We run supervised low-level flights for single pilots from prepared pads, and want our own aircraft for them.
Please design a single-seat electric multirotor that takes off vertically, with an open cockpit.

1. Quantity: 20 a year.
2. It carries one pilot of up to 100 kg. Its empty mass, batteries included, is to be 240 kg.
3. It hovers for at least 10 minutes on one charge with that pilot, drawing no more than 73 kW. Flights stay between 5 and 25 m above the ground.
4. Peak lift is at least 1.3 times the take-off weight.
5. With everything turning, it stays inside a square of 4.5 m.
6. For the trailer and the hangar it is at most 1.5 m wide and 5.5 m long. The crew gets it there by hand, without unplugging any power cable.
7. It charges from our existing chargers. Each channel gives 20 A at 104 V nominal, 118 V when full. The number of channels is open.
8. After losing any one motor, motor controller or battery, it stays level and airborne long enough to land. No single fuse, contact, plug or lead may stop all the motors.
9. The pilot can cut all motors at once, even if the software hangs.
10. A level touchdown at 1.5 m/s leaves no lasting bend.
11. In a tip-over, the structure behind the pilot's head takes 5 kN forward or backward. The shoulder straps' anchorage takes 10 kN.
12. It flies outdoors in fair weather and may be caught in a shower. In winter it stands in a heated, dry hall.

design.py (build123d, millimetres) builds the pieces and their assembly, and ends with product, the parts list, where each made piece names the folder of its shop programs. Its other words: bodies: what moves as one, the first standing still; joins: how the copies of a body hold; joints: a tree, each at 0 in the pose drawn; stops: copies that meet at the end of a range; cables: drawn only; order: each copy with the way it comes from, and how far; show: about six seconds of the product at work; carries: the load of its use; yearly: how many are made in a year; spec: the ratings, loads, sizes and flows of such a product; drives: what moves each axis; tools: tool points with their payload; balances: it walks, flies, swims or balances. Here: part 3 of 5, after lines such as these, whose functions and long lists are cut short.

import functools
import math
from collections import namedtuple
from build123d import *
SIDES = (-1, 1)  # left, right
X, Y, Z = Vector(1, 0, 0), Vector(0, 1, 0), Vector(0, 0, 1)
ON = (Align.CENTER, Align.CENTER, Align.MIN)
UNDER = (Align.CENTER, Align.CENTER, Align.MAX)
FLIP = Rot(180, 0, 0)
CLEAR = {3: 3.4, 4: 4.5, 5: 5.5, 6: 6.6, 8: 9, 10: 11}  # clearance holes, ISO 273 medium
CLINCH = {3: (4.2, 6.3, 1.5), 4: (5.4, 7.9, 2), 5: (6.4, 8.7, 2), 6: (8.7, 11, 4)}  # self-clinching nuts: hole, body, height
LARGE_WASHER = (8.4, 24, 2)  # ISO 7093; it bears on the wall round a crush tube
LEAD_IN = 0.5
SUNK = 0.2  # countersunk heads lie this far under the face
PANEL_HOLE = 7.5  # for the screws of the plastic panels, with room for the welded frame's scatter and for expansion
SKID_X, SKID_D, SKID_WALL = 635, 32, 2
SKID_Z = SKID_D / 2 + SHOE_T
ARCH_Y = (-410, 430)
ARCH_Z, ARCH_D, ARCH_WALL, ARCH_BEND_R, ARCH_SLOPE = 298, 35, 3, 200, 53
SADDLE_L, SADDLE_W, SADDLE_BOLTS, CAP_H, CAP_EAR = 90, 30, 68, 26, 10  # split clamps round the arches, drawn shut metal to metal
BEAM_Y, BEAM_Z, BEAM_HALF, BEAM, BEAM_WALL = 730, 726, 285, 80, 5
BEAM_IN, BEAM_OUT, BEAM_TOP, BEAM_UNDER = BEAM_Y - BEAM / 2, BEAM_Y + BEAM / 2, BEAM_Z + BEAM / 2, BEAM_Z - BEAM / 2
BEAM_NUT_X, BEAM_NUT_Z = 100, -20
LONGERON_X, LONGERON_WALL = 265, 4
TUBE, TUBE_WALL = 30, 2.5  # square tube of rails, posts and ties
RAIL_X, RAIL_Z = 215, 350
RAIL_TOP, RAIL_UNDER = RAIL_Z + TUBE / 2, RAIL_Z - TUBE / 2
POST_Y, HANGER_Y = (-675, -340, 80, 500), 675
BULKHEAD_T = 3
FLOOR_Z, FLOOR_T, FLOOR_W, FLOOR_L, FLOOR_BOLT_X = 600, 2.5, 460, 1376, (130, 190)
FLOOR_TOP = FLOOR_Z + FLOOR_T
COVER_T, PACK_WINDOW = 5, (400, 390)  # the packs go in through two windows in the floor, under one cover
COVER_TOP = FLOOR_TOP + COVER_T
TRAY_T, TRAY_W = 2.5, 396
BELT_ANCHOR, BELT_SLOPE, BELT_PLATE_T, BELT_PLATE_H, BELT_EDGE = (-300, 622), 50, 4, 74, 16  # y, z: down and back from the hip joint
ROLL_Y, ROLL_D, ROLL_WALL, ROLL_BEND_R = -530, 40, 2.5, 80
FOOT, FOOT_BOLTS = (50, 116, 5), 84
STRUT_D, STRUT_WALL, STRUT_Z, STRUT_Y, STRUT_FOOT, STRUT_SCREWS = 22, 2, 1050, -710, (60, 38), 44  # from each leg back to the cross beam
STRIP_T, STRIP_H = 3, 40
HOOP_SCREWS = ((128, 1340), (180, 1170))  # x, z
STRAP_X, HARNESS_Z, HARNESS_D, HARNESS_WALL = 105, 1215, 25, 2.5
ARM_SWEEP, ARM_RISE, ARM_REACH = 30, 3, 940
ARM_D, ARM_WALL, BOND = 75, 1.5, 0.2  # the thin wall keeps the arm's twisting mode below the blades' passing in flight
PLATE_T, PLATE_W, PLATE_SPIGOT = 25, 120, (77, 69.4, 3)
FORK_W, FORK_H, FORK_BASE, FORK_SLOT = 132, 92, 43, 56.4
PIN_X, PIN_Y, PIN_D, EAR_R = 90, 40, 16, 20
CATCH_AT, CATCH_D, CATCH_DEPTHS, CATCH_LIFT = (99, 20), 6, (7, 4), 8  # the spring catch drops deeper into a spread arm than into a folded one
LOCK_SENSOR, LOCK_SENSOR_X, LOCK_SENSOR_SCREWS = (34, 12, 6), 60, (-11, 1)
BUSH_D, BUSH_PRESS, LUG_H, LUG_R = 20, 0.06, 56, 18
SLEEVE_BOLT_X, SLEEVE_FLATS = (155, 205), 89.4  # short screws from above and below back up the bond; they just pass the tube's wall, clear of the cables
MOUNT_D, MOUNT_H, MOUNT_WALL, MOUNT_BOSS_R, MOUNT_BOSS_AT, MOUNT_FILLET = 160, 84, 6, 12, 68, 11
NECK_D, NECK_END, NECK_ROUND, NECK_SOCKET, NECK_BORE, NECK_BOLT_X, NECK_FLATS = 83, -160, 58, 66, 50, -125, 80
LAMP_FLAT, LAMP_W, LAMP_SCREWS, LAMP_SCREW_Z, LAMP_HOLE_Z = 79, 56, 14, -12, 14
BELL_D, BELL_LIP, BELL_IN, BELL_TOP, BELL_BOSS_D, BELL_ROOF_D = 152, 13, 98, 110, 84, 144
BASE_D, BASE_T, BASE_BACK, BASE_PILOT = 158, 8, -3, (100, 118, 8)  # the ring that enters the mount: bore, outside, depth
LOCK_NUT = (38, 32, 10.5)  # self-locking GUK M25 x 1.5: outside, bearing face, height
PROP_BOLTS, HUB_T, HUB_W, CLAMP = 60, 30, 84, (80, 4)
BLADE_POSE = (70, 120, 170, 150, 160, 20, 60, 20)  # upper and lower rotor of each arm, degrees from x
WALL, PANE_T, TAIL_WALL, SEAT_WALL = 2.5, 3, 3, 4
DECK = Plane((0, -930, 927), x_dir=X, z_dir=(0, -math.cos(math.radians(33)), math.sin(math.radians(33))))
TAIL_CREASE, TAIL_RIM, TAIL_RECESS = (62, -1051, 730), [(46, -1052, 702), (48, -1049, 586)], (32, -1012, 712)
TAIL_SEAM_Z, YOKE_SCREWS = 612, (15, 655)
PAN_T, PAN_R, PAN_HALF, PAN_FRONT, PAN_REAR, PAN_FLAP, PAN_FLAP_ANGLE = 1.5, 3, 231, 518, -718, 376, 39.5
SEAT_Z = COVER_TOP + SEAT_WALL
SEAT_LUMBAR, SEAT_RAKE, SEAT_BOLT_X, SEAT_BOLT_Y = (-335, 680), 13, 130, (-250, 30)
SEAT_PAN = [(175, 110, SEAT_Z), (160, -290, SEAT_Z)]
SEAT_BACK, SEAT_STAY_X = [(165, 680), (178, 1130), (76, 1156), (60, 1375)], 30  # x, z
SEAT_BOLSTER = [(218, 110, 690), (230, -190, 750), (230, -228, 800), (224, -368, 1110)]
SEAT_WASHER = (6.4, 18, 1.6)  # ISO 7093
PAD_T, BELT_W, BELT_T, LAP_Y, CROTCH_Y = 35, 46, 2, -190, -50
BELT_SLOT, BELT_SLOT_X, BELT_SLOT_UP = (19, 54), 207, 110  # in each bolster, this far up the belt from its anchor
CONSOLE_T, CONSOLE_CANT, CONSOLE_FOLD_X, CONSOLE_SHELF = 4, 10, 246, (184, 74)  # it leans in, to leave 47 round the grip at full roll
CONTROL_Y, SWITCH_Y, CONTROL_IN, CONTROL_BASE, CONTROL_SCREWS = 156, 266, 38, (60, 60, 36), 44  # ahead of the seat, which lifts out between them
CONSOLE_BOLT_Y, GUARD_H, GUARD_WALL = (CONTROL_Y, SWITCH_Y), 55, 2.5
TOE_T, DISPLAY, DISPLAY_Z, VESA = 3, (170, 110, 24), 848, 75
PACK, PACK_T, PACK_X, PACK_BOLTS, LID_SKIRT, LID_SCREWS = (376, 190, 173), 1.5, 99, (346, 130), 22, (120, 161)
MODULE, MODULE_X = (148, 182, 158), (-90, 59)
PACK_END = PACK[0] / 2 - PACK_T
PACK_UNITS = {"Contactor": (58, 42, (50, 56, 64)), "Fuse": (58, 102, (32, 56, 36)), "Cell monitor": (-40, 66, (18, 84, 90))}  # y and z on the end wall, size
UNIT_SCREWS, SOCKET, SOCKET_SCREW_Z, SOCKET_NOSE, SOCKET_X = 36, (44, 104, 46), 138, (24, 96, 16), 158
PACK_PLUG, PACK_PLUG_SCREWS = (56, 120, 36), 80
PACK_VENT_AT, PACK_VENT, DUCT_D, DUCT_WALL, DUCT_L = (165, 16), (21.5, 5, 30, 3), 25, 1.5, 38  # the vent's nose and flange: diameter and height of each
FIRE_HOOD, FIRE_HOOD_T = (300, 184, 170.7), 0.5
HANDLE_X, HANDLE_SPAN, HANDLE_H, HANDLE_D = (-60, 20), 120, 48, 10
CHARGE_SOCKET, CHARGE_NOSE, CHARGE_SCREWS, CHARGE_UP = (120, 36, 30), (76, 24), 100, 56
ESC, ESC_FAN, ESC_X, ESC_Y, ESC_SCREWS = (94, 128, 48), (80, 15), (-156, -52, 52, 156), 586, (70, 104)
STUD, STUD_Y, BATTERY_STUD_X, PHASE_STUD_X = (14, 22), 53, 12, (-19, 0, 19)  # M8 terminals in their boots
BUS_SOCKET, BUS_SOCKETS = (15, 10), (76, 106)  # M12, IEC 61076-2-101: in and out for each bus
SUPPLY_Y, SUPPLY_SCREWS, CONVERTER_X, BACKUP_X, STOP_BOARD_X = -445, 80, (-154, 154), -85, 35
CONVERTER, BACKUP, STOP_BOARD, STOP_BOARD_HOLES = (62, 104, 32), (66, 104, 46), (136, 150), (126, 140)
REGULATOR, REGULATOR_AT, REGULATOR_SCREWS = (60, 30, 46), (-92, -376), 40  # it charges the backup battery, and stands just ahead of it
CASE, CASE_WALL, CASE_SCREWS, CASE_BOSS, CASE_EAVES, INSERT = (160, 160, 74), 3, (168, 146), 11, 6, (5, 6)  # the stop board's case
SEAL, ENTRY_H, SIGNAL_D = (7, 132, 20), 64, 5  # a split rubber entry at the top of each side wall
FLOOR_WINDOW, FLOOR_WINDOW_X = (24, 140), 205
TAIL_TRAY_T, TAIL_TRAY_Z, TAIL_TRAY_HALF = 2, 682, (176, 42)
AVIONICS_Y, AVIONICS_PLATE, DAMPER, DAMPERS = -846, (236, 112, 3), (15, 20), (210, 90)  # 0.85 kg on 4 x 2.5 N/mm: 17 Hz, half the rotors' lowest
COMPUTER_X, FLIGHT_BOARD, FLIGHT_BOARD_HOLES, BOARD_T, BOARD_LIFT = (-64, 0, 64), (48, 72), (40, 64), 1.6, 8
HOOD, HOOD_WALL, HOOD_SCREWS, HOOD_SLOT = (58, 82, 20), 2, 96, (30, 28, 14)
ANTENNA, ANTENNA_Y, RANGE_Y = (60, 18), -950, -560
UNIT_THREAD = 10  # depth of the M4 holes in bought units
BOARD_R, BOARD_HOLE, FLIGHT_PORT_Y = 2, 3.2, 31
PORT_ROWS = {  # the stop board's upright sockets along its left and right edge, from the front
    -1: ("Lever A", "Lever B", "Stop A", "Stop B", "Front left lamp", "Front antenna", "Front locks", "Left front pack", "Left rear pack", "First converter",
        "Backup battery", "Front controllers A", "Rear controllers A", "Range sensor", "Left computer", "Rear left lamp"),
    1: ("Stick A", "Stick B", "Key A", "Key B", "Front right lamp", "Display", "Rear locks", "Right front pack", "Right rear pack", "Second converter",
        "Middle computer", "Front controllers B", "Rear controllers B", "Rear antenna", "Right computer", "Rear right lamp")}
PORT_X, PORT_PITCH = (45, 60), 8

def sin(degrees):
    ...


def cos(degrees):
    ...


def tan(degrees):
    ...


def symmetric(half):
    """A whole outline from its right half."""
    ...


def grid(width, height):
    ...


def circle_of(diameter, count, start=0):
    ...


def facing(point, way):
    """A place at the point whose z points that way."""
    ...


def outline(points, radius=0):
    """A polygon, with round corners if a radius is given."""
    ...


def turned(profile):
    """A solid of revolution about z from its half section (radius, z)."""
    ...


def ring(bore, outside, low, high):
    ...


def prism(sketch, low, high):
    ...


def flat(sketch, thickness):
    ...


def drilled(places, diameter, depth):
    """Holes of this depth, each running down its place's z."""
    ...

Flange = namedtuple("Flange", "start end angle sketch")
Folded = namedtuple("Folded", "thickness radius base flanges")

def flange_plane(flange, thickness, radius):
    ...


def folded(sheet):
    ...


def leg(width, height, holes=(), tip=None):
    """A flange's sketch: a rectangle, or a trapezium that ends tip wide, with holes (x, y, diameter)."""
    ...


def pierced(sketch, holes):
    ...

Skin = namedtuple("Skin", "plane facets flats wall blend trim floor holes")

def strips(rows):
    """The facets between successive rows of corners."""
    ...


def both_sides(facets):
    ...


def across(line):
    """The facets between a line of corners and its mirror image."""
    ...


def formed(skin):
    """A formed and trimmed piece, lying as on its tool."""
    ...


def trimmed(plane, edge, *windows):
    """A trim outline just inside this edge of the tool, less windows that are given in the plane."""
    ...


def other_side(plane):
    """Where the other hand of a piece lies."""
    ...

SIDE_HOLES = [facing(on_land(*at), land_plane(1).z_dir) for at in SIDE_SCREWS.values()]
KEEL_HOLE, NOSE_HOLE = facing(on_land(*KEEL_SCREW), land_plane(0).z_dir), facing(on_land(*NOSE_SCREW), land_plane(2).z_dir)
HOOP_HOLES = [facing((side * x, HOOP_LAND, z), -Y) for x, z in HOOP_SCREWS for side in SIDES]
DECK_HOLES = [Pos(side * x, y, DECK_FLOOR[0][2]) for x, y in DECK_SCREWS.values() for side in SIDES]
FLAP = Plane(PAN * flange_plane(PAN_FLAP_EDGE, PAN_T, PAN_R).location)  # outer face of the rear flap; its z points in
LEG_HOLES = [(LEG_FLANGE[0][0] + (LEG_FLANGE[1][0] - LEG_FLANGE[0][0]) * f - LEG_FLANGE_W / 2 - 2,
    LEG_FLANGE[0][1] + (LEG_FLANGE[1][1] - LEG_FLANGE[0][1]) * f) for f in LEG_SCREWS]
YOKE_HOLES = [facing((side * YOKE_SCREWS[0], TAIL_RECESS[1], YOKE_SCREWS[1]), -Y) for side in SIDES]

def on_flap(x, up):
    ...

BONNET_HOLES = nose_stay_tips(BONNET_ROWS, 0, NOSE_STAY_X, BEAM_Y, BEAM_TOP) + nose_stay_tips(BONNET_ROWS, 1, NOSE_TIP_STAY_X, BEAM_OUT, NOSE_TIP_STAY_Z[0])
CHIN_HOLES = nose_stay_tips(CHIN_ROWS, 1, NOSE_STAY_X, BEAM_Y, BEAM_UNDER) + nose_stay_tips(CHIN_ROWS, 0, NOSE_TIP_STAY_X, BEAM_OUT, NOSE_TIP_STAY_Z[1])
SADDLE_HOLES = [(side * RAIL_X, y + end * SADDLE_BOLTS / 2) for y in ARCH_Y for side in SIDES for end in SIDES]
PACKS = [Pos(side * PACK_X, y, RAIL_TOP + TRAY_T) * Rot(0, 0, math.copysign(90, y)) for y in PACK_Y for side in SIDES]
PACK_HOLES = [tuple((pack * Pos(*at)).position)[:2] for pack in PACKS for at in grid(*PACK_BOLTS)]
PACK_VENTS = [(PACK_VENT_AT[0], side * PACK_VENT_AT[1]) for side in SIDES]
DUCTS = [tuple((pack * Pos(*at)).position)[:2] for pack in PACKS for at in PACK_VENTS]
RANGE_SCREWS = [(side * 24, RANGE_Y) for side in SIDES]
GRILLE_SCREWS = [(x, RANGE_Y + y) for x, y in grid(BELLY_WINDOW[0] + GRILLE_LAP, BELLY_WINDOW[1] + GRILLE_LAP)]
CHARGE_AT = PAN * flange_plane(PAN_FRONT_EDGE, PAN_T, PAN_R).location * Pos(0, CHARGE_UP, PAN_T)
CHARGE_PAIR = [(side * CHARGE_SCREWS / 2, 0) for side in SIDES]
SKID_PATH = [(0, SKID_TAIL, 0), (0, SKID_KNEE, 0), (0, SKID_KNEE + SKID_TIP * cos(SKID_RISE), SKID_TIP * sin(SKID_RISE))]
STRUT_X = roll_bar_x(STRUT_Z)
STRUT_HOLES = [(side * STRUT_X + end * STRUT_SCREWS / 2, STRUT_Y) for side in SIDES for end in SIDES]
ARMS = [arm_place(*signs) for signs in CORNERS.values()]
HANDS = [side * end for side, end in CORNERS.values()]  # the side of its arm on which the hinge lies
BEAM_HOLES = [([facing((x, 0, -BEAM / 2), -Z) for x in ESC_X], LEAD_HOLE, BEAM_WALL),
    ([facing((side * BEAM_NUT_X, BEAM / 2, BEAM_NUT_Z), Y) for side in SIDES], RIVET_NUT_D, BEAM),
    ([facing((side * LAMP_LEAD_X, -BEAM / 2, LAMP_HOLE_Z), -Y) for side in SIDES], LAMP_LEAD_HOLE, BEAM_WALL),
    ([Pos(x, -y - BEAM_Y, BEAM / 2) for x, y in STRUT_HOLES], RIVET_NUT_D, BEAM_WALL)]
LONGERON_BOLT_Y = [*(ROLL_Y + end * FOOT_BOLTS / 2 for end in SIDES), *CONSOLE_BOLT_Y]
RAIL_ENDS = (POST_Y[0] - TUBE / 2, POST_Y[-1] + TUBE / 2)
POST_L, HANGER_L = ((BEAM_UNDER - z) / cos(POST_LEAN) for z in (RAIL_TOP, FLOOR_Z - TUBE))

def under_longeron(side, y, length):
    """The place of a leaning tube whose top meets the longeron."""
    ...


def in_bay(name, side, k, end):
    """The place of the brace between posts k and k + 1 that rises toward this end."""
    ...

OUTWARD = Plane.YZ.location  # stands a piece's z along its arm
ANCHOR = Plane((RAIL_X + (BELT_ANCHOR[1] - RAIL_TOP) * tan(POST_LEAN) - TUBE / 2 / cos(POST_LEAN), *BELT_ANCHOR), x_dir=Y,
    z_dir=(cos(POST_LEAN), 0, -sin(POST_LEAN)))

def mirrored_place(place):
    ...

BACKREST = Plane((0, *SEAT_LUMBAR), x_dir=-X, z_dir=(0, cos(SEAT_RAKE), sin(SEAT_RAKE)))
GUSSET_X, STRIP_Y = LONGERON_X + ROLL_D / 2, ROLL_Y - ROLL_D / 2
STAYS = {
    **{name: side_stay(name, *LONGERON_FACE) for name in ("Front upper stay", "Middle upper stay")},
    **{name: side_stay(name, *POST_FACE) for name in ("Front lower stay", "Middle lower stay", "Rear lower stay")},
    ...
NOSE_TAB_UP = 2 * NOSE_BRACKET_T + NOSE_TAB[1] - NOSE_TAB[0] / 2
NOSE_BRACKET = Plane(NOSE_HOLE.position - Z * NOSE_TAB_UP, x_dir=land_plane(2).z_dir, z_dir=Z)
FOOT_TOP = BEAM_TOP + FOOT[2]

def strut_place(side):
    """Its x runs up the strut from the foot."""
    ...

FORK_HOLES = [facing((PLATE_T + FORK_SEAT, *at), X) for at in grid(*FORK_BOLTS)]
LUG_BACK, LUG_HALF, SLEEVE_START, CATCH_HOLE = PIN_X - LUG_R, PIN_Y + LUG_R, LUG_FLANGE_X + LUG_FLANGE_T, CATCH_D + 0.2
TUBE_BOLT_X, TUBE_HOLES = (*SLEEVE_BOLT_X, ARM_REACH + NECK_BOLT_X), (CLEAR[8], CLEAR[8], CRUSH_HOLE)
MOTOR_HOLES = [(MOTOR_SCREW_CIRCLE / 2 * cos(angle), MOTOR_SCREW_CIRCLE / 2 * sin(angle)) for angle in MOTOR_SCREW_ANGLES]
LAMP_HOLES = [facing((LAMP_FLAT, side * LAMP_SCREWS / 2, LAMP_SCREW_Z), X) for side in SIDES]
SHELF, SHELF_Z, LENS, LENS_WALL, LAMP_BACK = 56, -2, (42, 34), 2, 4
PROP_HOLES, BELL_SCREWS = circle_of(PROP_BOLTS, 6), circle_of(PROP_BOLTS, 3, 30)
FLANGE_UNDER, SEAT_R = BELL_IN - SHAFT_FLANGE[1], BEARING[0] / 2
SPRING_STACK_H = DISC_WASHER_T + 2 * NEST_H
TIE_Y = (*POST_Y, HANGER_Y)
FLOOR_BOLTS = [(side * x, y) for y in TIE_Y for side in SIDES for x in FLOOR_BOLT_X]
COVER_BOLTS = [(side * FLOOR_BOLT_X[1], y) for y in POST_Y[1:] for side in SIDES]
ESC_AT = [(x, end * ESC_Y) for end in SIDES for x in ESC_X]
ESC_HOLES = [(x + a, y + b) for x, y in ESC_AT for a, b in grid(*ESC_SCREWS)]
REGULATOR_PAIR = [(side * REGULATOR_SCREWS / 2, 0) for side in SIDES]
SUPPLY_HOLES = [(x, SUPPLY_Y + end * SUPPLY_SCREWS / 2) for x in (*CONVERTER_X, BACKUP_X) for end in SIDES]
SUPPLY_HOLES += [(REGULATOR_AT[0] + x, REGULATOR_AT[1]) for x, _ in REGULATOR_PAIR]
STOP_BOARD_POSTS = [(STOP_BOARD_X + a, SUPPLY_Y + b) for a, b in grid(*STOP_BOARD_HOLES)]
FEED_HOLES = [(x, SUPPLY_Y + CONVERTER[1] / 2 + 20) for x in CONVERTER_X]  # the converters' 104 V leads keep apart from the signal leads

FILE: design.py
SEAT_BOLTS = [(side * SEAT_BOLT_X, y) for y in SEAT_BOLT_Y for side in SIDES] + [(0, CROTCH_Y)]


def battery_cover_sketch():
    """The seat stands on it, and the pilot steps on it. It clears the heads of the floor's screws, which stay in when it comes off."""
    with BuildSketch(mode=Mode.PRIVATE) as cover:
        with Locations((0, POST_Y[2])):
            RectangleRounded(FLOOR_W, POST_Y[3] - POST_Y[1] + TUBE, 10)
    return pierced(cover.sketch, [(*at, CLINCH[6][0]) for at in SEAT_BOLTS]
        + [(*at, CLEAR[6] if at in COVER_BOLTS else 13) for at in FLOOR_BOLTS if at[1] in POST_Y[1:]])


def make_battery_cover():
    return flat(battery_cover_sketch(), COVER_T)


SEAT = Plane((0, 0, 0), x_dir=X, z_dir=(0, -cos(40), -sin(40)))
*SEAT_HOLES, CROTCH_HOLE = [facing((*at, SEAT_Z), -Z) for at in SEAT_BOLTS]
SEAT_BACK_HOLES = [facing((tip * Pos(0, 0, SEAT_WALL)).position, -BACKREST.z_dir) for name in ("Back stay", "Head stay") for tip in STAYS[name].places]
LAP_BELT = Plane((0, *BELT_ANCHOR), x_dir=X, z_dir=(0, -sin(BELT_SLOPE), cos(BELT_SLOPE)))  # its y runs up the belt


def on_backrest(x, z):
    return (x, SEAT_LUMBAR[0] - (z - SEAT_LUMBAR[1]) * tan(SEAT_RAKE), z)


def seat_skin():
    back = [on_backrest(*at) for at in SEAT_BACK]
    facets = both_sides(strips([[*SEAT_PAN, *back[:2]], SEAT_BOLSTER])) + across([SEAT_PAN[1], back[0]])
    rim = symmetric([SEAT_PAN[0], *SEAT_BOLSTER, *back[1:]])
    up = SEAT.to_local_coords(LAP_BELT.from_local_coords((0, BELT_SLOT_UP))).Y
    slots = [[(side * BELT_SLOT_X + x, up + y) for x, y in box_edges(*BELT_SLOT)[0]] for side in SIDES]
    return Skin(SEAT, facets, [*across(SEAT_PAN), tuple(symmetric(back))], SEAT_WALL, 12, trimmed(SEAT, rim, *slots), None,
        [(place, PANEL_HOLE) for place in (*SEAT_HOLES, CROTCH_HOLE, *SEAT_BACK_HOLES)])


def make_seat():
    return formed(seat_skin())


def pad(width, length, thickness):
    """A bought, covered foam pad."""
    with BuildPart() as cushion:
        with BuildSketch():
            RectangleRounded(width, length, 25)
        extrude(amount=thickness)
        fillet(cushion.edges().group_by(Axis.Z)[-1], 10)
    return cushion.part


SEAT_PAD_Y, BACK_PAD, BACK_PAD_UP, HEAD_PAD, HEAD_PAD_UP = -90, (310, 420, 25), 235, (104, 130, 30), 605


def make_seat_pad():
    """A key reaches the seat's screws through it, and the crotch strap comes up through its window."""
    with BuildPart() as cushion:
        add(pad(310, 380, PAD_T))
        add(drilled([Pos(0, -SEAT_PAD_Y, -SEAT_Z) * place for place in SEAT_HOLES], SEAT_WASHER[1] + 2, PAD_T), mode=Mode.SUBTRACT)
        with Locations((0, CROTCH_Y - SEAT_PAD_Y - 8)):
            Box(BELT_W + 8, BELT_W + 8, PAD_T, align=ON, mode=Mode.SUBTRACT)
    return cushion.part


def make_back_pad():
    return pad(*BACK_PAD)


def make_head_pad():
    with BuildPart() as cushion:
        add(pad(*HEAD_PAD))
        add(drilled([Pos(0, -HEAD_PAD_UP) * BACKREST.location.inverse() * place for place in SEAT_BACK_HOLES[:2]], 16, HEAD_PAD[2]), mode=Mode.SUBTRACT)
    return cushion.part


def webbing(points):
    """A strap's section along these points."""
    with BuildSketch(mode=Mode.PRIVATE) as strap:
        ways = [(Vector(b) - Vector(a)).normalized() for a, b in zip(points, points[1:])]
        steps = [Z.cross(a + b) / (1 + a.dot(b)) * BELT_T for a, b in zip(ways[:1] + ways, ways + ways[-1:])]
        add(outline([*points, *(tuple(Vector(p) + step) for p, step in zip(points[::-1], steps[::-1]))]))
    return strap.sketch


def make_harness():
    """Bought five-point harness, lying buckled on the empty seat."""
    lap, wrap = SEAT_Z + PAD_T + 2, HARNESS_D / 2 + 0.5
    chest = [tuple(BACKREST.from_local_coords((0, up, BACK_PAD[2] + 3)))[1:] for up in (BACK_PAD_UP + BACK_PAD[1] / 2 + 25, 30)]
    with BuildPart() as harness:
        with BuildSketch(ANCHOR.offset(-BELT_PLATE_T - BELT_T)):
            with Locations(Rot(0, 0, BELT_SLOPE) * Pos(20)):
                SlotCenterToCenter(40, 2 * BELT_EDGE - 4)
            Circle(CLEAR[8] / 2, mode=Mode.SUBTRACT)
        extrude(amount=BELT_T)
        with BuildSketch(LAP_BELT):
            add(webbing([(ANCHOR.origin.X + 3, 40), (BELT_SLOT_X, BELT_SLOT_UP), (BELT_SLOT_X - 46, 160)]))
        extrude(amount=BELT_W / 2, both=True)
        with BuildSketch(Plane.XZ.offset(-LAP_Y)):
            add(webbing([(0, lap), (130, lap), (BELT_SLOT_X - 42, lap + 98)]))
        extrude(amount=BELT_W / 2, both=True)
        with BuildSketch(Plane.YZ.offset(STRAP_X)):
            add(webbing([(ROLL_Y, HARNESS_Z), (-440, 1180), *chest, (-270, lap + 1), (LAP_Y + 10, lap + 1)]))
            with Locations((ROLL_Y, HARNESS_Z)):
                Circle(wrap + BELT_T)
                Circle(wrap, mode=Mode.SUBTRACT)
        extrude(amount=BELT_W / 2, both=True)
        mirror(about=Plane.YZ)
        with BuildSketch(Plane.YZ):
            add(webbing([(LAP_Y + 10, lap + 1), (CROTCH_Y - 32, lap + 1), (CROTCH_Y - 20, SEAT_Z), (CROTCH_Y + 14, SEAT_Z)]))
        extrude(amount=BELT_W / 2, both=True)
        with Locations((0, LAP_Y, lap)):
            Cylinder(36, 20, align=ON)
        add(drilled([CROTCH_HOLE], CLEAR[6], BELT_T), mode=Mode.SUBTRACT)
    return harness.part


CONSOLE_TOP, SWITCH_HOLE = BEAM_TOP + CONSOLE_T, 22.5  # 22 mm pilot devices, IEC 60947-5-1
CONSOLE_EDGE = Flange(*((CONSOLE_FOLD_X, -end * CONSOLE_SHELF[0] / 2) for end in SIDES), -CONSOLE_CANT, None)
STATIONS = [end * (SWITCH_Y - CONTROL_Y) / 2 for end in SIDES]
CONTROL_HOLES = grid(CONTROL_SCREWS, CONTROL_SCREWS)


def console_sheet():
    """Its two stations are alike, so that it fits either side; each takes a control, or a switch in its guard."""
    base = outline([CONSOLE_EDGE.start, CONSOLE_EDGE.end, *((LONGERON_X + TUBE / 2, end * CONSOLE_SHELF[0] / 2) for end in SIDES)])
    with BuildSketch(mode=Mode.PRIVATE) as shelf:
        Rectangle(*CONSOLE_SHELF, align=(Align.CENTER, Align.MIN))
        fillet(shelf.vertices().group_by(Axis.Y)[-1], 10)
    holes = [(x + a, CONTROL_IN + b, CLEAR[4]) for x in STATIONS for a, b in CONTROL_HOLES] + [(x, CONTROL_IN, SWITCH_HOLE) for x in STATIONS]
    return Folded(CONSOLE_T, CONSOLE_T, pierced(base, [(LONGERON_X, y, CLEAR[8]) for y in STATIONS]),
        [CONSOLE_EDGE._replace(sketch=pierced(shelf.sketch, holes))])


def make_console():
    return folded(console_sheet())


def make_switch_guard():
    """A well whose rim stands 17 above the stop button or the key, so that no slipping hand or knee can cut the motors. Four pegs keep it from turning."""
    with BuildPart() as guard:
        with BuildSketch():
            RectangleRounded(*CONTROL_BASE[:2], 10)
        extrude(amount=GUARD_H)
        offset(amount=-GUARD_WALL, openings=guard.faces().sort_by(Axis.Z)[-1])
        fillet(guard.edges().group_by(Axis.Z)[-1], 1)
        add(drilled([Pos(0, 0, GUARD_WALL)], SWITCH_HOLE, GUARD_WALL), mode=Mode.SUBTRACT)
        with Locations(*CONTROL_HOLES):
            Cylinder(2, CONSOLE_T - 1, align=UNDER)
    return guard.part


def boxed(size, holes, radius=3):
    """The case of a bought unit, standing on z = 0, with tapped M4 holes in its underside."""
    with BuildPart() as unit:
        with BuildSketch():
            RectangleRounded(*size[:2], radius)
        extrude(amount=size[2])
        add(drilled([facing((*at, 0), -Z) for at in holes], 4, UNIT_THREAD), mode=Mode.SUBTRACT)
    return unit.part


PIVOT_Z, PIVOT_R = CONTROL_BASE[2] - 8, 13


def make_stick_base():
    with BuildPart() as base:
        add(boxed(CONTROL_BASE, CONTROL_HOLES, 6))
        with Locations((0, 0, PIVOT_Z)):
            Sphere(PIVOT_R + 0.1, mode=Mode.SUBTRACT)
    return base.part


def make_stick():
    with BuildPart() as stick:
        add(turned([(0, 0), (4, 0), (4, 34), (19, 38), (19, 42), (13, 48), (16, 80), (14, 112), (18, 124), (17, 138), (8, 145), (0, 146)]))
        Sphere(PIVOT_R)
    return stick.part


def make_lever_base():
    with BuildPart() as base:
        add(boxed(CONTROL_BASE, CONTROL_HOLES, 6))
        with Locations(Pos(0, 0, PIVOT_Z) * Rot(0, 90, 0)):
            Cylinder(PIVOT_R + 0.1, 20.2, mode=Mode.SUBTRACT)
    return base.part


def make_lever():
    with BuildPart() as lever:
        Cylinder(PIVOT_R, 20, rotation=(0, 90, 0))
        Cylinder(3.5, 90, align=ON)
        with Locations((0, 0, 100)):
            Cylinder(15, 64, rotation=(0, 90, 0))
        fillet(lever.edges().filter_by(GeomType.CIRCLE).filter_by(lambda edge: abs(edge.radius - 15) < 0.01), 6)
    return lever.part


def make_stop_button():
    return turned([(0, -45), (11, -45), (11, 0), (15, 0), (15, 10), (9, 12), (9, 20), (20, 22), (20, 30), (12, 34), (0, 35)])


def make_key_switch():
    with BuildPart() as switch:
        add(turned([(0, -45), (11, -45), (11, 0), (15, 0), (15, 12), (0, 12)]))
        Box(3, 22, 34, align=ON)
    return switch.part


def make_switch_nut():
    return turned([(11, 0), (15, 0), (15, -7), (11, -7)])


TOE_BOARD = Plane.XZ.offset(-BEAM_IN)
TOE_BOLTS = [(side * BEAM_NUT_X, BEAM_Z + BEAM_NUT_Z) for side in SIDES]
DISPLAY_HOLES = grid(VESA, VESA)  # VESA 75


def toe_board_sketch():
    """Footrest, with a mast for the display."""
    plate = outline(symmetric([(200, FLOOR_TOP + 10), (200, BEAM_TOP + 15), (55, BEAM_TOP + 15), (55, DISPLAY_Z + 52)]), 10)
    return pierced(plate, [*((*at, CLEAR[6]) for at in TOE_BOLTS), *((x, DISPLAY_Z + z, CLEAR[4]) for x, z in DISPLAY_HOLES), (0, DISPLAY_Z, 24)])


def make_toe_board():
    return flat(toe_board_sketch(), TOE_T)


def make_display():
    with BuildPart() as display:
        add(boxed(DISPLAY, DISPLAY_HOLES, 8))
        with Locations((0, 0, DISPLAY[2])):
            Box(154, 90, 2, mode=Mode.SUBTRACT)
    return display.part


# ---------------------------------------------------------------- battery and avionics
def box_edges(length, width):
    corners = [(-length / 2, -width / 2), (length / 2, -width / 2), (length / 2, width / 2), (-length / 2, width / 2)]
    return corners, list(zip(corners, corners[1:] + corners[:1]))


PACK_BEND, LID_PLAY = 2 * PACK_T, 0.2
WALL_DROP = 10  # the long walls end lower, under the lid's skirt, to clear the brake's ram

UNIT_HOLES = [(y + side * UNIT_SCREWS / 2, z) for y, z, _ in (*PACK_UNITS.values(), (0, SOCKET_SCREW_Z, SOCKET)) for side in SIDES]


def pack_case_sheet():
    """Switchgear and socket are screwed to its +x wall, and wired before the cells go in; its only vents are in its floor."""
    length, width, height = PACK[0] - 2 * PACK_BEND, PACK[1] - 2 * PACK_BEND, PACK[2] - PACK_BEND
    corners, edges = box_edges(length, width)
    nuts = [(side * LID_SCREWS[0] / 2, LID_SCREWS[1] - PACK_BEND, CLINCH[4][0]) for side in SIDES]
    side, end = leg(length, height - WALL_DROP), outline(symmetric([(width / 2, 0), (width / 2, height - WALL_DROP), (width / 2 - WALL_DROP, height)]))
    walls = [side, pierced(end, nuts + [(-y, z - PACK_BEND, CLEAR[4]) for y, z in UNIT_HOLES]), side, pierced(end, nuts)]
    flanges = [Flange(*edges[k], 90, walls[k]) for k in (1, 3, 0, 2)]
    holes = [(*at, CLINCH[6][0]) for at in grid(*PACK_BOLTS)] + [(*at, PACK_VENT[0] + BOND) for at in PACK_VENTS]
    return Folded(PACK_T, PACK_T, pierced(outline(corners), holes), flanges)


def make_pack_case():
    return folded(pack_case_sheet())


LID_Z = PACK[2] + PACK_T  # underside of the lid: the walls end where its bends begin
HANDLE_PAIR, PLUG_PAIR = ([(0, side * span / 2) for side in SIDES] for span in (HANDLE_SPAN, PACK_PLUG_SCREWS))
HANDLE_HOLES = [(x, y) for x in HANDLE_X for _, y in HANDLE_PAIR]


def pack_lid_sheet():
    length, width = PACK[0] - 2 * PACK_T, PACK[1] - 2 * PACK_T + 2 * LID_PLAY
    corners, edges = box_edges(length, width)
    with BuildSketch(mode=Mode.PRIVATE) as top:
        add(outline(corners))
        with Locations((SOCKET_X, 0)):
            RectangleRounded(SOCKET_NOSE[0] + 1, SOCKET_NOSE[1] + 1, 3, mode=Mode.SUBTRACT)
    ends = leg(width, LID_SKIRT, [(side * LID_SCREWS[0] / 2, PACK[2] - LID_SCREWS[1], CLEAR[4]) for side in SIDES])
    flanges = [Flange(*edges[k], -90, ends if k % 2 else leg(length, LID_SKIRT)) for k in (1, 3, 0, 2)]
    return Folded(PACK_T, PACK_T, pierced(top.sketch, [(*at, CLEAR[4]) for at in HANDLE_HOLES]), flanges)


def make_pack_lid():
    return folded(pack_lid_sheet())


def make_pack_handle():
    """With seat and cover off, a pack is lifted 190 by its two handles, then up and toward the middle, past the console and its control."""
    feet, top = [Vector(at) for at in HANDLE_PAIR], Z * (HANDLE_H - HANDLE_D / 2)
    with BuildPart() as handle:
        with BuildLine() as bow:
            FilletPolyline(feet[0], feet[0] + top, feet[1] + top, feet[1], radius=1.5 * HANDLE_D)
        with BuildSketch(Plane(feet[0])):
            Circle(HANDLE_D / 2)
        sweep(path=bow.wire())
        add(drilled([facing(foot, -Z) for foot in feet], 4, UNIT_THREAD), mode=Mode.SUBTRACT)
    return handle.part


def make_pack_vent():
    nose, drop, flange, height = PACK_VENT
    return turned([(0, height), (flange / 2, height), (flange / 2, 0), (nose / 2, 0), (nose / 2, 2 - drop), (nose / 2 - 2, -drop), (0, -drop)])


def make_fire_hood():
    """Mica over the cells and between them and the next packs; it is open only toward the vents."""
    with BuildPart() as hood:
        Box(*FIRE_HOOD, align=ON)
        offset(amount=-FIRE_HOOD_T, openings=[hood.faces().sort_by(Axis.Z)[0], hood.faces().sort_by(Axis.X)[-1]], kind=Kind.INTERSECTION)
    return hood.part


POLE_X, POLE_Y, POLE_H = 50, 58, 12


def make_cell_module():
    """Fourteen pouch cells, banded, with a capped pole at each end of the top."""
    with BuildPart() as module:
        Box(*MODULE, align=ON)
        with Locations((0, 0, MODULE[2])), GridLocations(MODULE[0] / 14, 0, 13, 1):
            Box(1, MODULE[1], 4, mode=Mode.SUBTRACT)
        with Locations(*[(side * POLE_X, POLE_Y, MODULE[2] - 2) for side in SIDES]):
            Box(16, 16, POLE_H + 2, align=ON)
    return module.part


UNIT_PAIR = [(side * UNIT_SCREWS / 2, 0) for side in SIDES]


def pack_unit(name):
    depth, width, height = PACK_UNITS[name][2]
    return boxed((width, height, depth), UNIT_PAIR, 8 if name == "Contactor" else 3)


def make_pack_socket():
    """It hangs on the end wall, with its nose up through the lid, whose underside is at z = 0."""
    wall = PACK_END - SOCKET_X
    with BuildPart() as socket:
        with BuildSketch():
            RectangleRounded(*SOCKET_NOSE[:2], 3)
        extrude(amount=SOCKET_NOSE[2])
        with Locations((wall, 0)):
            Box(*SOCKET, align=(Align.MAX, Align.CENTER, Align.MAX))
        add(drilled([Pos(*at, SOCKET_NOSE[2]) for at in PLUG_PAIR] + [facing((wall, y, SOCKET_SCREW_Z - LID_Z), X) for y, _ in UNIT_PAIR], 4, UNIT_THREAD),
            mode=Mode.SUBTRACT)
    return socket.part


def make_pack_plug():
    """Two screws draw it down onto the socket. All its leads leave one face, in loops that let it be lifted off and hung beside the pack."""
    with BuildPart() as plug:
        with BuildSketch():
            RectangleRounded(*PACK_PLUG[:2], 4)
        extrude(amount=PACK_PLUG[2])
        with BuildSketch():
            RectangleRounded(SOCKET_NOSE[0] + 0.4, SOCKET_NOSE[1] + 0.4, 3)
        extrude(amount=SOCKET_NOSE[2] - PACK_T, mode=Mode.SUBTRACT)
        add(drilled([Pos(*at, PACK_PLUG[2]) for at in PLUG_PAIR], CLEAR[4], PACK_PLUG[2]), mode=Mode.SUBTRACT)
    return plug.part


def make_charge_socket():
    with BuildPart() as socket:
        add(boxed(CHARGE_SOCKET, CHARGE_PAIR))
        with BuildSketch():
            RectangleRounded(*CHARGE_NOSE, 3)
        extrude(amount=-PAN_T - 3)
    return socket.part


def make_controller():
    """Motor controller in a finned case, with its fan on the fins. Its terminals and bus sockets stand beside the fan, and are reached from below."""
    with BuildPart() as controller:
        add(boxed(ESC, grid(*ESC_SCREWS)))
        with Locations((0, 0, ESC[2])), GridLocations(9, 0, 9, 1):
            Box(5, ESC_FAN[0] + 8, 40, mode=Mode.SUBTRACT)
        with BuildSketch(Plane.XY.offset(ESC[2])):
            RectangleRounded(ESC_FAN[0], ESC_FAN[0], 5)
            Circle(ESC_FAN[0] / 2 - 3, mode=Mode.SUBTRACT)
            Circle(16)
        extrude(amount=ESC_FAN[1])
        with Locations(*[(side * BATTERY_STUD_X, STUD_Y, ESC[2]) for side in SIDES], *[(x, -STUD_Y, ESC[2]) for x in PHASE_STUD_X]):
            Cylinder(STUD[0] / 2, STUD[1], align=ON)
        with Locations(*[(*at, ESC[2]) for at in grid(*BUS_SOCKETS)]):
            add(ring(12, BUS_SOCKET[0], 0, BUS_SOCKET[1]))
    return controller.part


def make_terminator():
    return turned([(0, -8), (6, -8), (6, 0), (BUS_SOCKET[0] / 2, 0), (BUS_SOCKET[0] / 2, 12), (5, 14), (5, 28), (0, 28)])


SUPPLY_PAIR = [(0, end * SUPPLY_SCREWS / 2) for end in SIDES]


def make_converter():
    return boxed(CONVERTER, SUPPLY_PAIR)


def make_backup_battery():
    return boxed(BACKUP, SUPPLY_PAIR)


def make_regulator():
    return boxed(REGULATOR, REGULATOR_PAIR)


def bare_board(size, holes):
    return flat(pierced(outline(box_edges(*size)[0], BOARD_R), [(*at, BOARD_HOLE) for at in grid(*holes)]), BOARD_T)


def make_stop_board():
    return bare_board(STOP_BOARD, STOP_BOARD_HOLES)


CASE_R, SEAL_X = 5, (CASE[0] - CASE_WALL) / 2


def case_sketch(grown=0):
    return outline(box_edges(CASE[0] + 2 * grown, CASE[1] + 2 * grown)[0], CASE_R + grown)


def make_board_case():
    """A wall round the stop board, sealed to the floor."""
    with BuildPart() as case:
        with BuildSketch():
            add(case_sketch())
            with Locations(*grid(*CASE_SCREWS)):
                Circle(CASE_BOSS / 2)
            add(case_sketch(-CASE_WALL), mode=Mode.SUBTRACT)
        extrude(amount=CASE[2])
        with Locations((0, 0, CASE[2])):
            Box(CASE[0], *SEAL[1:], align=UNDER, mode=Mode.SUBTRACT)
        add(drilled([Pos(*at, CASE[2]) for at in grid(*CASE_SCREWS)], INSERT[0], INSERT[1] + 4), mode=Mode.SUBTRACT)
    return case.part


def make_case_lid():
    """The board's lamps show through it. Its eaves shed the rain clear of the cable entries, and a drip edge laps the front and the rear wall."""
    width, length = CASE_SCREWS[0] + CASE_BOSS, CASE[1] + 2 * CASE_WALL
    with BuildPart() as lid:
        with BuildSketch():
            RectangleRounded(width, length, CASE_R)
        extrude(amount=CASE_WALL)
        with GridLocations(0, length - 2.5, 1, 2):
            Box(CASE[0], 2.5, CASE_EAVES, align=UNDER)
        add(drilled([Pos(*at, CASE_WALL) for at in grid(*CASE_SCREWS)], CLEAR[4], CASE_WALL), mode=Mode.SUBTRACT)
    return lid.part


def make_cable_seal():
    """The lid squeezes it by 15% to this height, so that it seals and grips the leads; its slits are left out"""
    with BuildPart() as seal:
        Box(*SEAL, align=UNDER)
        with GridLocations(CASE_WALL + 2, 0, 2, 1):
            Box(2, SEAL[1] + 2, SEAL[2] + 2, align=UNDER)
        with Locations(Pos(0, 0, ENTRY_H - CASE[2]) * OUTWARD), GridLocations(PORT_PITCH, 0, len(PORT_ROWS[1]), 1):
            Cylinder(SIGNAL_D / 2, SEAL[0], mode=Mode.SUBTRACT)
    return seal.part


def make_flight_board():
    return bare_board(FLIGHT_BOARD, FLIGHT_BOARD_HOLES)


TAIL_TRAY_TOP, TAIL_BEND = TAIL_TRAY_Z + TAIL_TRAY_T, 2 * TAIL_TRAY_T
TAIL_TRAY_ENDS = (-BEAM_OUT - TAIL_BEND, TAIL_RECESS[1] + TAIL_BEND)
DAMPER_AT = [(a, AVIONICS_Y + b) for a, b in grid(*DAMPERS)]
ANTENNA_PAIR = [(side * 18, 0) for side in SIDES]


def tail_tray_sheet():
    """It hangs on the rear cross beam and carries the avionics and the tail yoke."""
    (front, rear), (wide, narrow) = TAIL_TRAY_ENDS, TAIL_TRAY_HALF
    corners = [(-narrow, rear), (narrow, rear), (wide, front - 60), (wide, front), (-wide, front), (-wide, front - 60)]
    base = pierced(outline(corners), [(*at, CLEAR[4]) for at in DAMPER_AT] + [(x, ANTENNA_Y, CLEAR[4]) for x, _ in ANTENNA_PAIR])
    lips = [(tuple(Vector(a) * 0.96 + Vector(b) * 0.04), tuple(Vector(a) * 0.04 + Vector(b) * 0.96)) for a, b in (corners[1:3], (corners[5], corners[0]))]
    slant = math.dist(*lips[0])
    flanges = [Flange(corners[0], corners[1], -90,
        leg(2 * narrow, 42, [(side * YOKE_SCREWS[0], TAIL_TRAY_Z - TAIL_TRAY_T - YOKE_SCREWS[1], CLINCH[5][0]) for side in SIDES], tip=56)),
               *(Flange(*lip, 90, leg(slant, 22, tip=slant - 16)) for lip in lips),
               Flange(corners[3], corners[4], 90, leg(2 * wide, 32, [(x, z - TAIL_TRAY_Z - TAIL_BEND, CLEAR[6]) for x, z in TOE_BOLTS]))]
    return Folded(TAIL_TRAY_T, TAIL_TRAY_T, base, flanges)


def make_tail_tray():
    return folded(tail_tray_sheet())


def make_damper():
    with BuildPart() as damper:
        Cylinder(DAMPER[0] / 2, DAMPER[1], align=ON)
        add(drilled([facing((0, 0, 0), -Z), Pos(0, 0, DAMPER[1])], 4, 6.8), mode=Mode.SUBTRACT)
    return damper.part


AVIONICS_TOP = TAIL_TRAY_TOP + DAMPER[1] + AVIONICS_PLATE[2]
BOARD_POSTS = [(x + a, b) for x in COMPUTER_X for a, b in grid(*FLIGHT_BOARD_HOLES)]
HOOD_HOLES = [(x, end * HOOD_SCREWS / 2) for x in COMPUTER_X for end in SIDES]


def avionics_plate_sketch():
    return pierced(outline(box_edges(*AVIONICS_PLATE[:2])[0], 8),
        [(*at, CLEAR[4]) for at in grid(*DAMPERS)] + [(*at, CLINCH[3][0]) for at in BOARD_POSTS + HOOD_HOLES])


def make_avionics_plate():
    return flat(avionics_plate_sketch(), AVIONICS_PLATE[2])


HOOD_EAR = (12, 3)


def hood_sketch(wall=0):
    return outline(box_edges(HOOD[0] - 2 * wall, HOOD[1] - 2 * wall)[0], 5.5 - wall)


def hood_foot_sketch():
    with BuildSketch(mode=Mode.PRIVATE) as foot:
        add(hood_sketch())
        SlotCenterToCenter(HOOD_SCREWS, HOOD_EAR[0], rotation=90)
        fillet([v for v in foot.vertices() if abs(v.X) < HOOD_EAR[0] and abs(abs(v.Y) - HOOD[1] / 2) < 0.01], 3.5)
    return foot.sketch


def hood_slots_sketch():
    with BuildSketch(mode=Mode.PRIVATE) as slots:
        with GridLocations(0, HOOD[1], 1, 2):
            RectangleRounded(*HOOD_SLOT[:2], 3.5)
    return slots.sketch


def make_computer_hood():
    """A flight computer's shielding hood; the plugs pass through the slots in its ends."""
    with BuildPart() as hood:
        add(flat(hood_sketch(), HOOD[2]))
        add(flat(hood_foot_sketch(), HOOD_EAR[1]))
        add(flat(hood_sketch(HOOD_WALL), HOOD[2] - HOOD_WALL), mode=Mode.SUBTRACT)
        with BuildSketch(Plane.XY.offset(HOOD[2])):
            add(hood_slots_sketch())
        extrude(amount=-HOOD_SLOT[2], mode=Mode.SUBTRACT)
        add(drilled([Pos(0, end * HOOD_SCREWS / 2, HOOD_EAR[1]) for end in SIDES], CLEAR[3], HOOD_EAR[1]), mode=Mode.SUBTRACT)
    return hood.part


def make_antenna():
    with BuildPart() as antenna:
        add(turned([(0, 0), (ANTENNA[0] / 2, 0), (ANTENNA[0] / 2, ANTENNA[1] - 6), (ANTENNA[0] / 2 - 8, ANTENNA[1]), (0, ANTENNA[1])]))
        add(drilled([facing((*at, 0), -Z) for at in ANTENNA_PAIR], 4, UNIT_THREAD), mode=Mode.SUBTRACT)
    return antenna.part


RANGE_PAIR, RANGE_SENSOR = [(x, 0) for x, _ in RANGE_SCREWS], (62, 32, 22)


def make_range_sensor():
    return boxed(RANGE_SENSOR, RANGE_PAIR)


# ---------------------------------------------------------------- standard parts
def hexagon(across_flats, low, high):
    return prism(outline(circle_of(across_flats / cos(30), 6)), low, high)


def make_screw(standard):
    kind, size, length = standard.replace("M", "").replace("x", " ").split()
    size, length = int(size), int(length)
    if kind == "ISO4762":
        head, key = {3: 5.5, 4: 7, 6: 10, 8: 13, 10: 16}[size], {3: 2.5, 4: 3, 6: 5, 8: 6, 10: 8}[size]
        profile, top = [(size / 2, 0), (head / 2, 0), (head / 2, 0.9 * size), (0.45 * head, size)], size
    elif kind == "ISO7380":
        head, top, key = {3: (5.7, 1.65, 2), 4: (7.6, 2.2, 2.5), 5: (9.5, 2.75, 3), 6: (10.5, 3.3, 4), 8: (14, 4.4, 5)}[size]
        profile = [(size / 2, 0), (head / 2, 0), (head / 2, 0.15 * top), (0.42 * head, 0.6 * top), (0.7 * key, top)]
    elif kind == "ISO7380-2":
        profile, top, key = [(2.5, 0), (5.9, 0), (5.9, 1), (4.3, 1), (3.6, 2.1), (2.1, 2.75)], 2.75, 3
    else:
        profile, top, key = [(size / 2, -0.62 * size), (1.12 * size, 0)], 0, 0.6 * size
    with BuildPart() as screw:
        add(turned([(0, -length), (size / 2 - 0.5, -length), (size / 2, 0.5 - length), *profile, (0, top)]))
        add(hexagon(key, top - 0.4 * size, top), mode=Mode.SUBTRACT)
    return screw.part


def make_lock_nut(size):
    """ISO 7040"""
    flats, body, height = {8: (13, 6.8, 9.2), 12: (18, 10.8, 14.4)}[size]
    with BuildPart() as nut:
        add(hexagon(flats, 0, body))
        Cylinder(0.44 * flats, height, align=ON)
        Cylinder(size / 2, height, align=ON, mode=Mode.SUBTRACT)
    return nut.part


def make_clinch_nut(size):
    hole, body, height = CLINCH[size]
    return turned([(size / 2, -0.9), (hole / 2, -0.9), (hole / 2, 0), (body / 2, 0), (body / 2, height), (size / 2, height)])


def make_large_washer():
    return ring(*LARGE_WASHER[:2], 0, LARGE_WASHER[2])


def make_dowel(diameter, length):
    """ISO 2338"""
    return turned([(0, 0), (diameter / 2 - LEAD_IN, 0), (diameter / 2, LEAD_IN),
        (diameter / 2, length - LEAD_IN), (diameter / 2 - LEAD_IN, length), (0, length)])


def make_shaft_nut():
    outside, face, height = LOCK_NUT
    with BuildPart() as nut:
        add(turned([(SEAT_R, 0), (face / 2, 0), (outside / 2, 1.7), (outside / 2, 7), (face / 2, 7), (face / 2, height), (SEAT_R, height)]))
        with PolarLocations(outside / 2, 4):
            Box(4, 5, height, align=ON, mode=Mode.SUBTRACT)
    return nut.part


# ---------------------------------------------------------------- where each copy stands
MOTORS = [arm * Pos(ARM_REACH) * side * Pos(0, 0, MOUNT_H / 2) for arm in ARMS for side in (Rot(), FLIP)]
HEADINGS = [math.degrees(math.atan2(arm.x_axis.direction.Y, arm.x_axis.direction.X)) for arm in ARMS]
SPIN = [BLADE_POSE[k] - HEADINGS[k // 2] for k in range(8)]  # of each propeller from its arm's line
ROTORS = [motor * Rot(0, 0, SPIN[k] * (-1) ** k) for k, motor in enumerate(MOTORS)]
HUBS = [rotor * Pos(0, 0, BELL_TOP + HUB_T / 2) * (FLIP if k % 2 else Rot()) for k, rotor in enumerate(ROTORS)]
LAMPS = [arm * Pos(ARM_REACH + LAMP_FLAT) for arm in ARMS]
CLAMPS = [Pos(side * RAIL_X, y, ARCH_Z) for y in ARCH_Y for side in SIDES]
SADDLES, SADDLE_CAPS = ([clamp * half * OUTWARD * Pos(0, 0, -SADDLE_W / 2) for clamp in CLAMPS] for half in (Rot(), FLIP))
SKIDS = [Pos(side * SKID_X, 0, SKID_Z) for side in SIDES]
BEAMS, ALONG = [Pos(0, -BEAM_Y, BEAM_Z) * Rot(0, 0, 180), Pos(0, BEAM_Y, BEAM_Z)], Rot(0, 0, 90)
CONSOLE_AT = [Pos(0, (CONTROL_Y + SWITCH_Y) / 2, BEAM_TOP) * Rot(0, 0, 90 - 90 * side) for side in SIDES]
SHELVES = [place * flange_plane(CONSOLE_EDGE, CONSOLE_T, CONSOLE_T).location * Pos(0, CONTROL_IN, CONSOLE_T) * Rot(0, 0, -90 * side)
    for side, place in zip(SIDES, CONSOLE_AT)]
CONTROLS, SWITCHES = ([shelf * Pos(0, y) for shelf in SHELVES] for y in STATIONS)
HINGES, LOCKS = ([arm * Pos(PIN_X, side * hand * PIN_Y) for arm, hand in zip(ARMS, HANDS)] for side in (1, -1))
CATCH_SEATS = [arm * Pos(CATCH_AT[0], hand * CATCH_AT[1], FORK_H / 2) for arm, hand in zip(ARMS, HANDS)]
SENSORS = [lock * Pos(LOCK_SENSOR_X - PIN_X, 0, FORK_H / 2) for lock in LOCKS]
CONTROLLERS = [Pos(x, y, FLOOR_Z) * Rot(0, 0, 180 * (y < 0)) * FLIP for x, y in ESC_AT]
BUS_END_X, BUS_Z = ESC_X[-1] + BUS_SOCKETS[0] / 2, FLOOR_Z - ESC[2] - BUS_SOCKET[1]
BUS_Y = {side: ESC_Y + side * BUS_SOCKETS[1] / 2 for side in SIDES}  # bus A enters each row from the left, bus B from the right
CASE_AT, PLUG_AT = Pos(STOP_BOARD_X, SUPPLY_Y, FLOOR_TOP), Pos(SOCKET_X, 0, LID_Z + PACK_T)
DISPLAY_AT = TOE_BOARD.location * Pos(0, DISPLAY_Z, TOE_T)
UNITS = {name: Pos(PACK_END, y, z) * Plane((0, 0, 0), x_dir=-Y, z_dir=-X).location for name, (y, z, _) in PACK_UNITS.items()}


def within(frames, *places):
    return [frame * place for frame in frames for place in places]


def spots(points, z, turn=Rot()):
    return [Pos(x, y, z) * turn for x, y in points]


def behind(places, distance):
    """The places of the nuts that lie this far down the screws."""
    return [place * Pos(0, 0, -distance) * FLIP for place in places]


def both_faces(plane, thickness):
    """A flat pane behind this plane on the right, and turned over on the left."""
    return [other_side(plane).location * Rot(0, 180, 0), plane.location * Pos(0, 0, -thickness)]


def lid_screws(reach):
    return [facing((end * reach, side * LID_SCREWS[0] / 2, LID_SCREWS[1]), X * end) for end in SIDES for side in SIDES]


FLOOR_SCREWS = [at for at in FLOOR_BOLTS if at not in COVER_BOLTS]
SCREWS = {  # name: standard, places. Class 8.8, zinc plated; those without a lock nut have a locking patch.
    "Cap bolt": ("ISO4762 M8x25", spots(SADDLE_HOLES, ARCH_Z - CAP_EAR, FLIP)),
    "Saddle bolt": ("ISO4762 M8x50", spots(SADDLE_HOLES, RAIL_TOP + LARGE_WASHER[2])),
    "Fork bolt": ("ISO4762 M10x35", within(ARMS, *FORK_HOLES)),
    "Lock sensor screw": ("ISO7380 M4x12", within(SENSORS, *(Pos(x, 0, LOCK_SENSOR[2]) for x in LOCK_SENSOR_SCREWS))),
    "Sleeve bolt": ("ISO7380 M8x10", within(ARMS, *(facing((x, 0, side * SLEEVE_FLATS / 2), Z * side) for side in SIDES for x in SLEEVE_BOLT_X))),
    "Neck bolt": ("ISO4762 M8x90", within(ARMS, Pos(TUBE_BOLT_X[-1], 0, NECK_FLATS / 2))),
    "Lamp screw": ("ISO4762 M4x10", within(ARMS, *(Pos(ARM_REACH + LAMP_BACK) * place for place in LAMP_HOLES))),
    "Motor screw": ("ISO7380 M6x20", within(MOTORS, *spots(MOTOR_HOLES, BASE_T))),
    "Bell screw": ("ISO10642 M5x20", within(ROTORS, *spots(BELL_SCREWS, BELL_TOP - SUNK))),
    "Propeller bolt": ("ISO4762 M8x65", within(ROTORS, *spots(PROP_HOLES, BELL_TOP + HUB_T + CLAMP[1] + SPRING_STACK_H))),
    "Roll bar bolt": ("ISO4762 M8x100", spots([(side * LONGERON_X, ROLL_Y + end * FOOT_BOLTS / 2) for side in SIDES for end in SIDES], FOOT_TOP)),
    "Strut screw": ("ISO4762 M6x25", spots(STRUT_HOLES, FOOT_TOP)),
    "Lap belt bolt": ("ISO4762 M8x20", [other_side(ANCHOR).location, ANCHOR.location]),
    "Crotch strap screw": ("ISO7380 M6x16", [CROTCH_HOLE * FLIP * Pos(0, 0, BELT_T)]),
    "Seat back screw": ("ISO7380-2 M5x16", within(SEAT_BACK_HOLES, FLIP)),
    "Console bolt": ("ISO4762 M8x100", spots([(side * LONGERON_X, y) for side in SIDES for y in CONSOLE_BOLT_Y], CONSOLE_TOP)),
    "Control screw": ("ISO7380 M4x10", within(CONTROLS, *spots(CONTROL_HOLES, -CONSOLE_T, FLIP))),
    "Toe board screw": ("ISO7380 M6x16", [TOE_BOARD.location * Pos(*at, TOE_T) for at in TOE_BOLTS]),
    "Display screw": ("ISO7380 M4x10", within([DISPLAY_AT], *spots(DISPLAY_HOLES, -TOE_T, FLIP))),
    "Floor screw": ("ISO7380 M6x16", spots(FLOOR_SCREWS, FLOOR_TOP)),
    "Cover screw": ("ISO7380 M6x20", spots(COVER_BOLTS, COVER_TOP)),
    "Seat screw": ("ISO7380 M6x16", [place * FLIP * Pos(0, 0, SEAT_WASHER[2]) for place in SEAT_HOLES]),
    "Controller screw": ("ISO7380 M4x10", spots(ESC_HOLES, FLOOR_TOP)),
    "Supply screw": ("ISO7380 M4x10", spots(SUPPLY_HOLES, FLOOR_Z, FLIP)),
    "Pack screw": ("ISO4762 M6x10", spots(PACK_HOLES, RAIL_TOP, FLIP)),
    "Switchgear screw": ("ISO7380 M4x10", within(PACKS, *(facing((PACK[0] / 2, *at), X) for at in UNIT_HOLES[:-2]))),
    "Socket screw": ("ISO7380 M4x10", within(PACKS, *(facing((PACK[0] / 2, *at), X) for at in UNIT_HOLES[-2:]))),
    "Handle screw": ("ISO7380 M4x10", within(PACKS, *spots(HANDLE_HOLES, LID_Z, FLIP))),
    "Plug screw": ("ISO4762 M4x30", within(PACKS, *within([PLUG_AT], *spots(PLUG_PAIR, PACK_PLUG[2])))),
    "Case screw": ("ISO7380 M4x10", within([CASE_AT], *spots(grid(*CASE_SCREWS), CASE[2] + CASE_WALL))),
    "Lid screw": ("ISO7380 M4x8", within(PACKS, *lid_screws(PACK[0] / 2 + PACK_T))),
    "Tray screw": ("ISO7380 M6x16", [facing((x, -BEAM_OUT - TAIL_TRAY_T, z), -Y) for x, z in TOE_BOLTS]),
    "Damper screw": ("ISO7380 M4x8", spots(DAMPER_AT, TAIL_TRAY_Z, FLIP) + spots(DAMPER_AT, AVIONICS_TOP)),
    "Antenna screw": ("ISO7380 M4x10", spots([(x, ANTENNA_Y) for x, _ in ANTENNA_PAIR], TAIL_TRAY_Z, FLIP)),
    "Sensor screw": ("ISO7380 M4x10", spots(RANGE_SCREWS, RAIL_UNDER - 2 * PAN_T, FLIP)),
    "Grille screw": ("ISO7380 M5x8", spots(GRILLE_SCREWS, RAIL_UNDER - 2 * PAN_T, FLIP)),
    "Charge socket screw": ("ISO7380 M4x10", within([CHARGE_AT], *spots(CHARGE_PAIR, -PAN_T, FLIP))),
    "Board screw": ("ISO7380 M3x6", spots([(x, AVIONICS_Y + y) for x, y in BOARD_POSTS], AVIONICS_TOP - AVIONICS_PLATE[2] + BOARD_LIFT + BOARD_T)
        + spots(STOP_BOARD_POSTS, FLOOR_Z + BOARD_LIFT + BOARD_T)),
    "Hood screw": ("ISO4762 M3x8", spots([(x, AVIONICS_Y + y) for x, y in HOOD_HOLES], AVIONICS_TOP + HOOD_EAR[1])),
    "Shell screw": ("ISO7380-2 M5x16", [place * Pos(0, 0, WALL) for place in [*map(mirrored_place, SIDE_HOLES), *SIDE_HOLES, *HOOP_HOLES]]
        + [DECK.location * place * Pos(0, 0, WALL + PANE_T) for place in DECK_HOLES]),
    "Cowl screw": ("ISO7380-2 M5x12", [place * Pos(0, 0, WALL) for place in BONNET_HOLES + CHIN_HOLES]),
    "Keel screw": ("ISO7380-2 M5x16", within([mirrored_place(KEEL_HOLE), KEEL_HOLE], Pos(0, 0, WALL))),
    "Nose screw": ("ISO7380-2 M5x12", within([mirrored_place(NOSE_HOLE), NOSE_HOLE], Pos(0, 0, WALL))),
    "Tail screw": ("ISO7380-2 M5x10", [place * Pos(0, 0, TAIL_WALL)
        for place in YOKE_HOLES + [facing(on_flap(side * x, up), -FLAP.z_dir) for side in SIDES for x, up in LEG_HOLES]])}
AT = {name: places for name, (_, places) in SCREWS.items()}
AT |= {name: one.places for name, one in STAYS.items()}
AT |= {
    "Arch": [Pos(0, y, ARCH_Z) * Rot(90, 0, 0) for y in ARCH_Y],
    "Skid": SKIDS,
    "Skid plug": within(SKIDS, facing(SKID_PATH[0], -Y), facing(SKID_PATH[2], Vector(SKID_PATH[2]) - Vector(SKID_PATH[1]))),
    "Skid shoe": within(SKIDS, *(Pos(0, y) for y in ARCH_Y)),
    "Saddle": SADDLES, "Saddle cap": SADDLE_CAPS, "Saddle liner": SADDLES + SADDLE_CAPS,
    "Cross beam": BEAMS,
    "Longeron": [Pos(side * LONGERON_X, 0, BEAM_Z) * ALONG for side in SIDES],
    "Rail": [Pos(side * RAIL_X, 0, RAIL_Z) * ALONG for side in SIDES],
    "Post": [under_longeron(side, y, POST_L) for side in SIDES for y in POST_Y],
    "Hanger": [under_longeron(side, HANGER_Y, HANGER_L) for side in SIDES],
    "Rear brace": [in_bay("Rear brace", side, 0, 1) for side in SIDES],
    "Brace": [in_bay("Brace", side, k, end) for side in SIDES for k, end in ((1, -1), (2, 1))],
    "Lower tie": [Pos(0, y, RAIL_Z) for y in POST_Y],
    "Upper tie": [Pos(0, y, FLOOR_Z - TUBE / 2) for y in TIE_Y],
    "Rail crush tube": spots(sorted(SADDLE_HOLES), RAIL_TOP),
    "Longeron crush tube": spots([(side * LONGERON_X, y) for side in SIDES for y in LONGERON_BOLT_Y], BEAM_TOP),
    "Tube cap": [facing((side * RAIL_X, y, RAIL_Z), Y * end) for side in SIDES for end, y in zip(SIDES, RAIL_ENDS)],

    "Phase grommet": within(BEAMS, *BEAM_HOLES[0][0]),
    "Lamp grommet": within(BEAMS, *BEAM_HOLES[2][0]),
    "Floor grommet": [Pos(side * FLOOR_WINDOW_X, SUPPLY_Y, FLOOR_TOP) for side in SIDES],
    "End plate": within(ARMS, OUTWARD),
    "Bulkhead": [Pos(0, y) * Plane.XZ.location for y in (-BEAM_IN, BEAM_IN + BULKHEAD_T)],
    "Battery tray": [Pos(0, 0, RAIL_TOP)],
    "Vent duct": spots(DUCTS, RAIL_TOP + TRAY_T),
    "Belt plate": both_faces(ANCHOR, BELT_PLATE_T),
    "Grab rail": [Pos(side * LONGERON_X) for side in SIDES],
    "Nose bracket": [other_side(NOSE_BRACKET).location * Pos(0, 0, 2 * NOSE_TAB_UP) * Rot(0, 180, 0), NOSE_BRACKET.location],
    "Feed grommet": spots(FEED_HOLES, FLOOR_TOP),
    "Rivet nut": spots(FLOOR_BOLTS, FLOOR_Z),
    "Beam rivet nut": spots(STRUT_HOLES, BEAM_TOP) + [facing((x, y, z), -Y) for y in (-BEAM_OUT, BEAM_IN) for x, z in TOE_BOLTS],
    "Left strut": [strut_place(-1)], "Right strut": [strut_place(1)],
    "Strut foot": [Pos(side * STRUT_X, STRUT_Y, BEAM_TOP) for side in SIDES],
    "Roll bar": [Pos(0, ROLL_Y)],
    "Roll foot": [Pos(side * LONGERON_X, ROLL_Y, BEAM_TOP) for side in SIDES],
    "Gusset": [Pos(x, ROLL_Y, FOOT_TOP) * OUTWARD for x in (-GUSSET_X - STRIP_T, GUSSET_X)],
    "Head strip": [Pos(0, STRIP_Y, HOOP_SCREWS[0][1]) * Plane.XZ.location],
    "Back strip": [Pos(0, STRIP_Y, HOOP_SCREWS[1][1]) * Plane.XZ.location],
    "Harness bar": [Pos(0, ROLL_Y, HARNESS_Z)],
    "Fork": ARMS, "Lug": ARMS, "Arm tube": ARMS,
    "Cable liner": within(ARMS, facing((PLATE_T + FORK_BASE, 0, 0), X), facing((LUG_BACK, 0, 0), -X)),
    "Bush": within(HINGES, Pos(0, 0, -LUG_H / 2)), "Lock bush": within(LOCKS, Pos(0, 0, -LUG_H / 2)),
    "Lock pin": within(LOCKS, Pos(0, 0, FORK_H / 2)), "Lock socket": within(LOCKS, Pos(0, 0, -FORK_H / 2)), "Lock sensor": SENSORS,
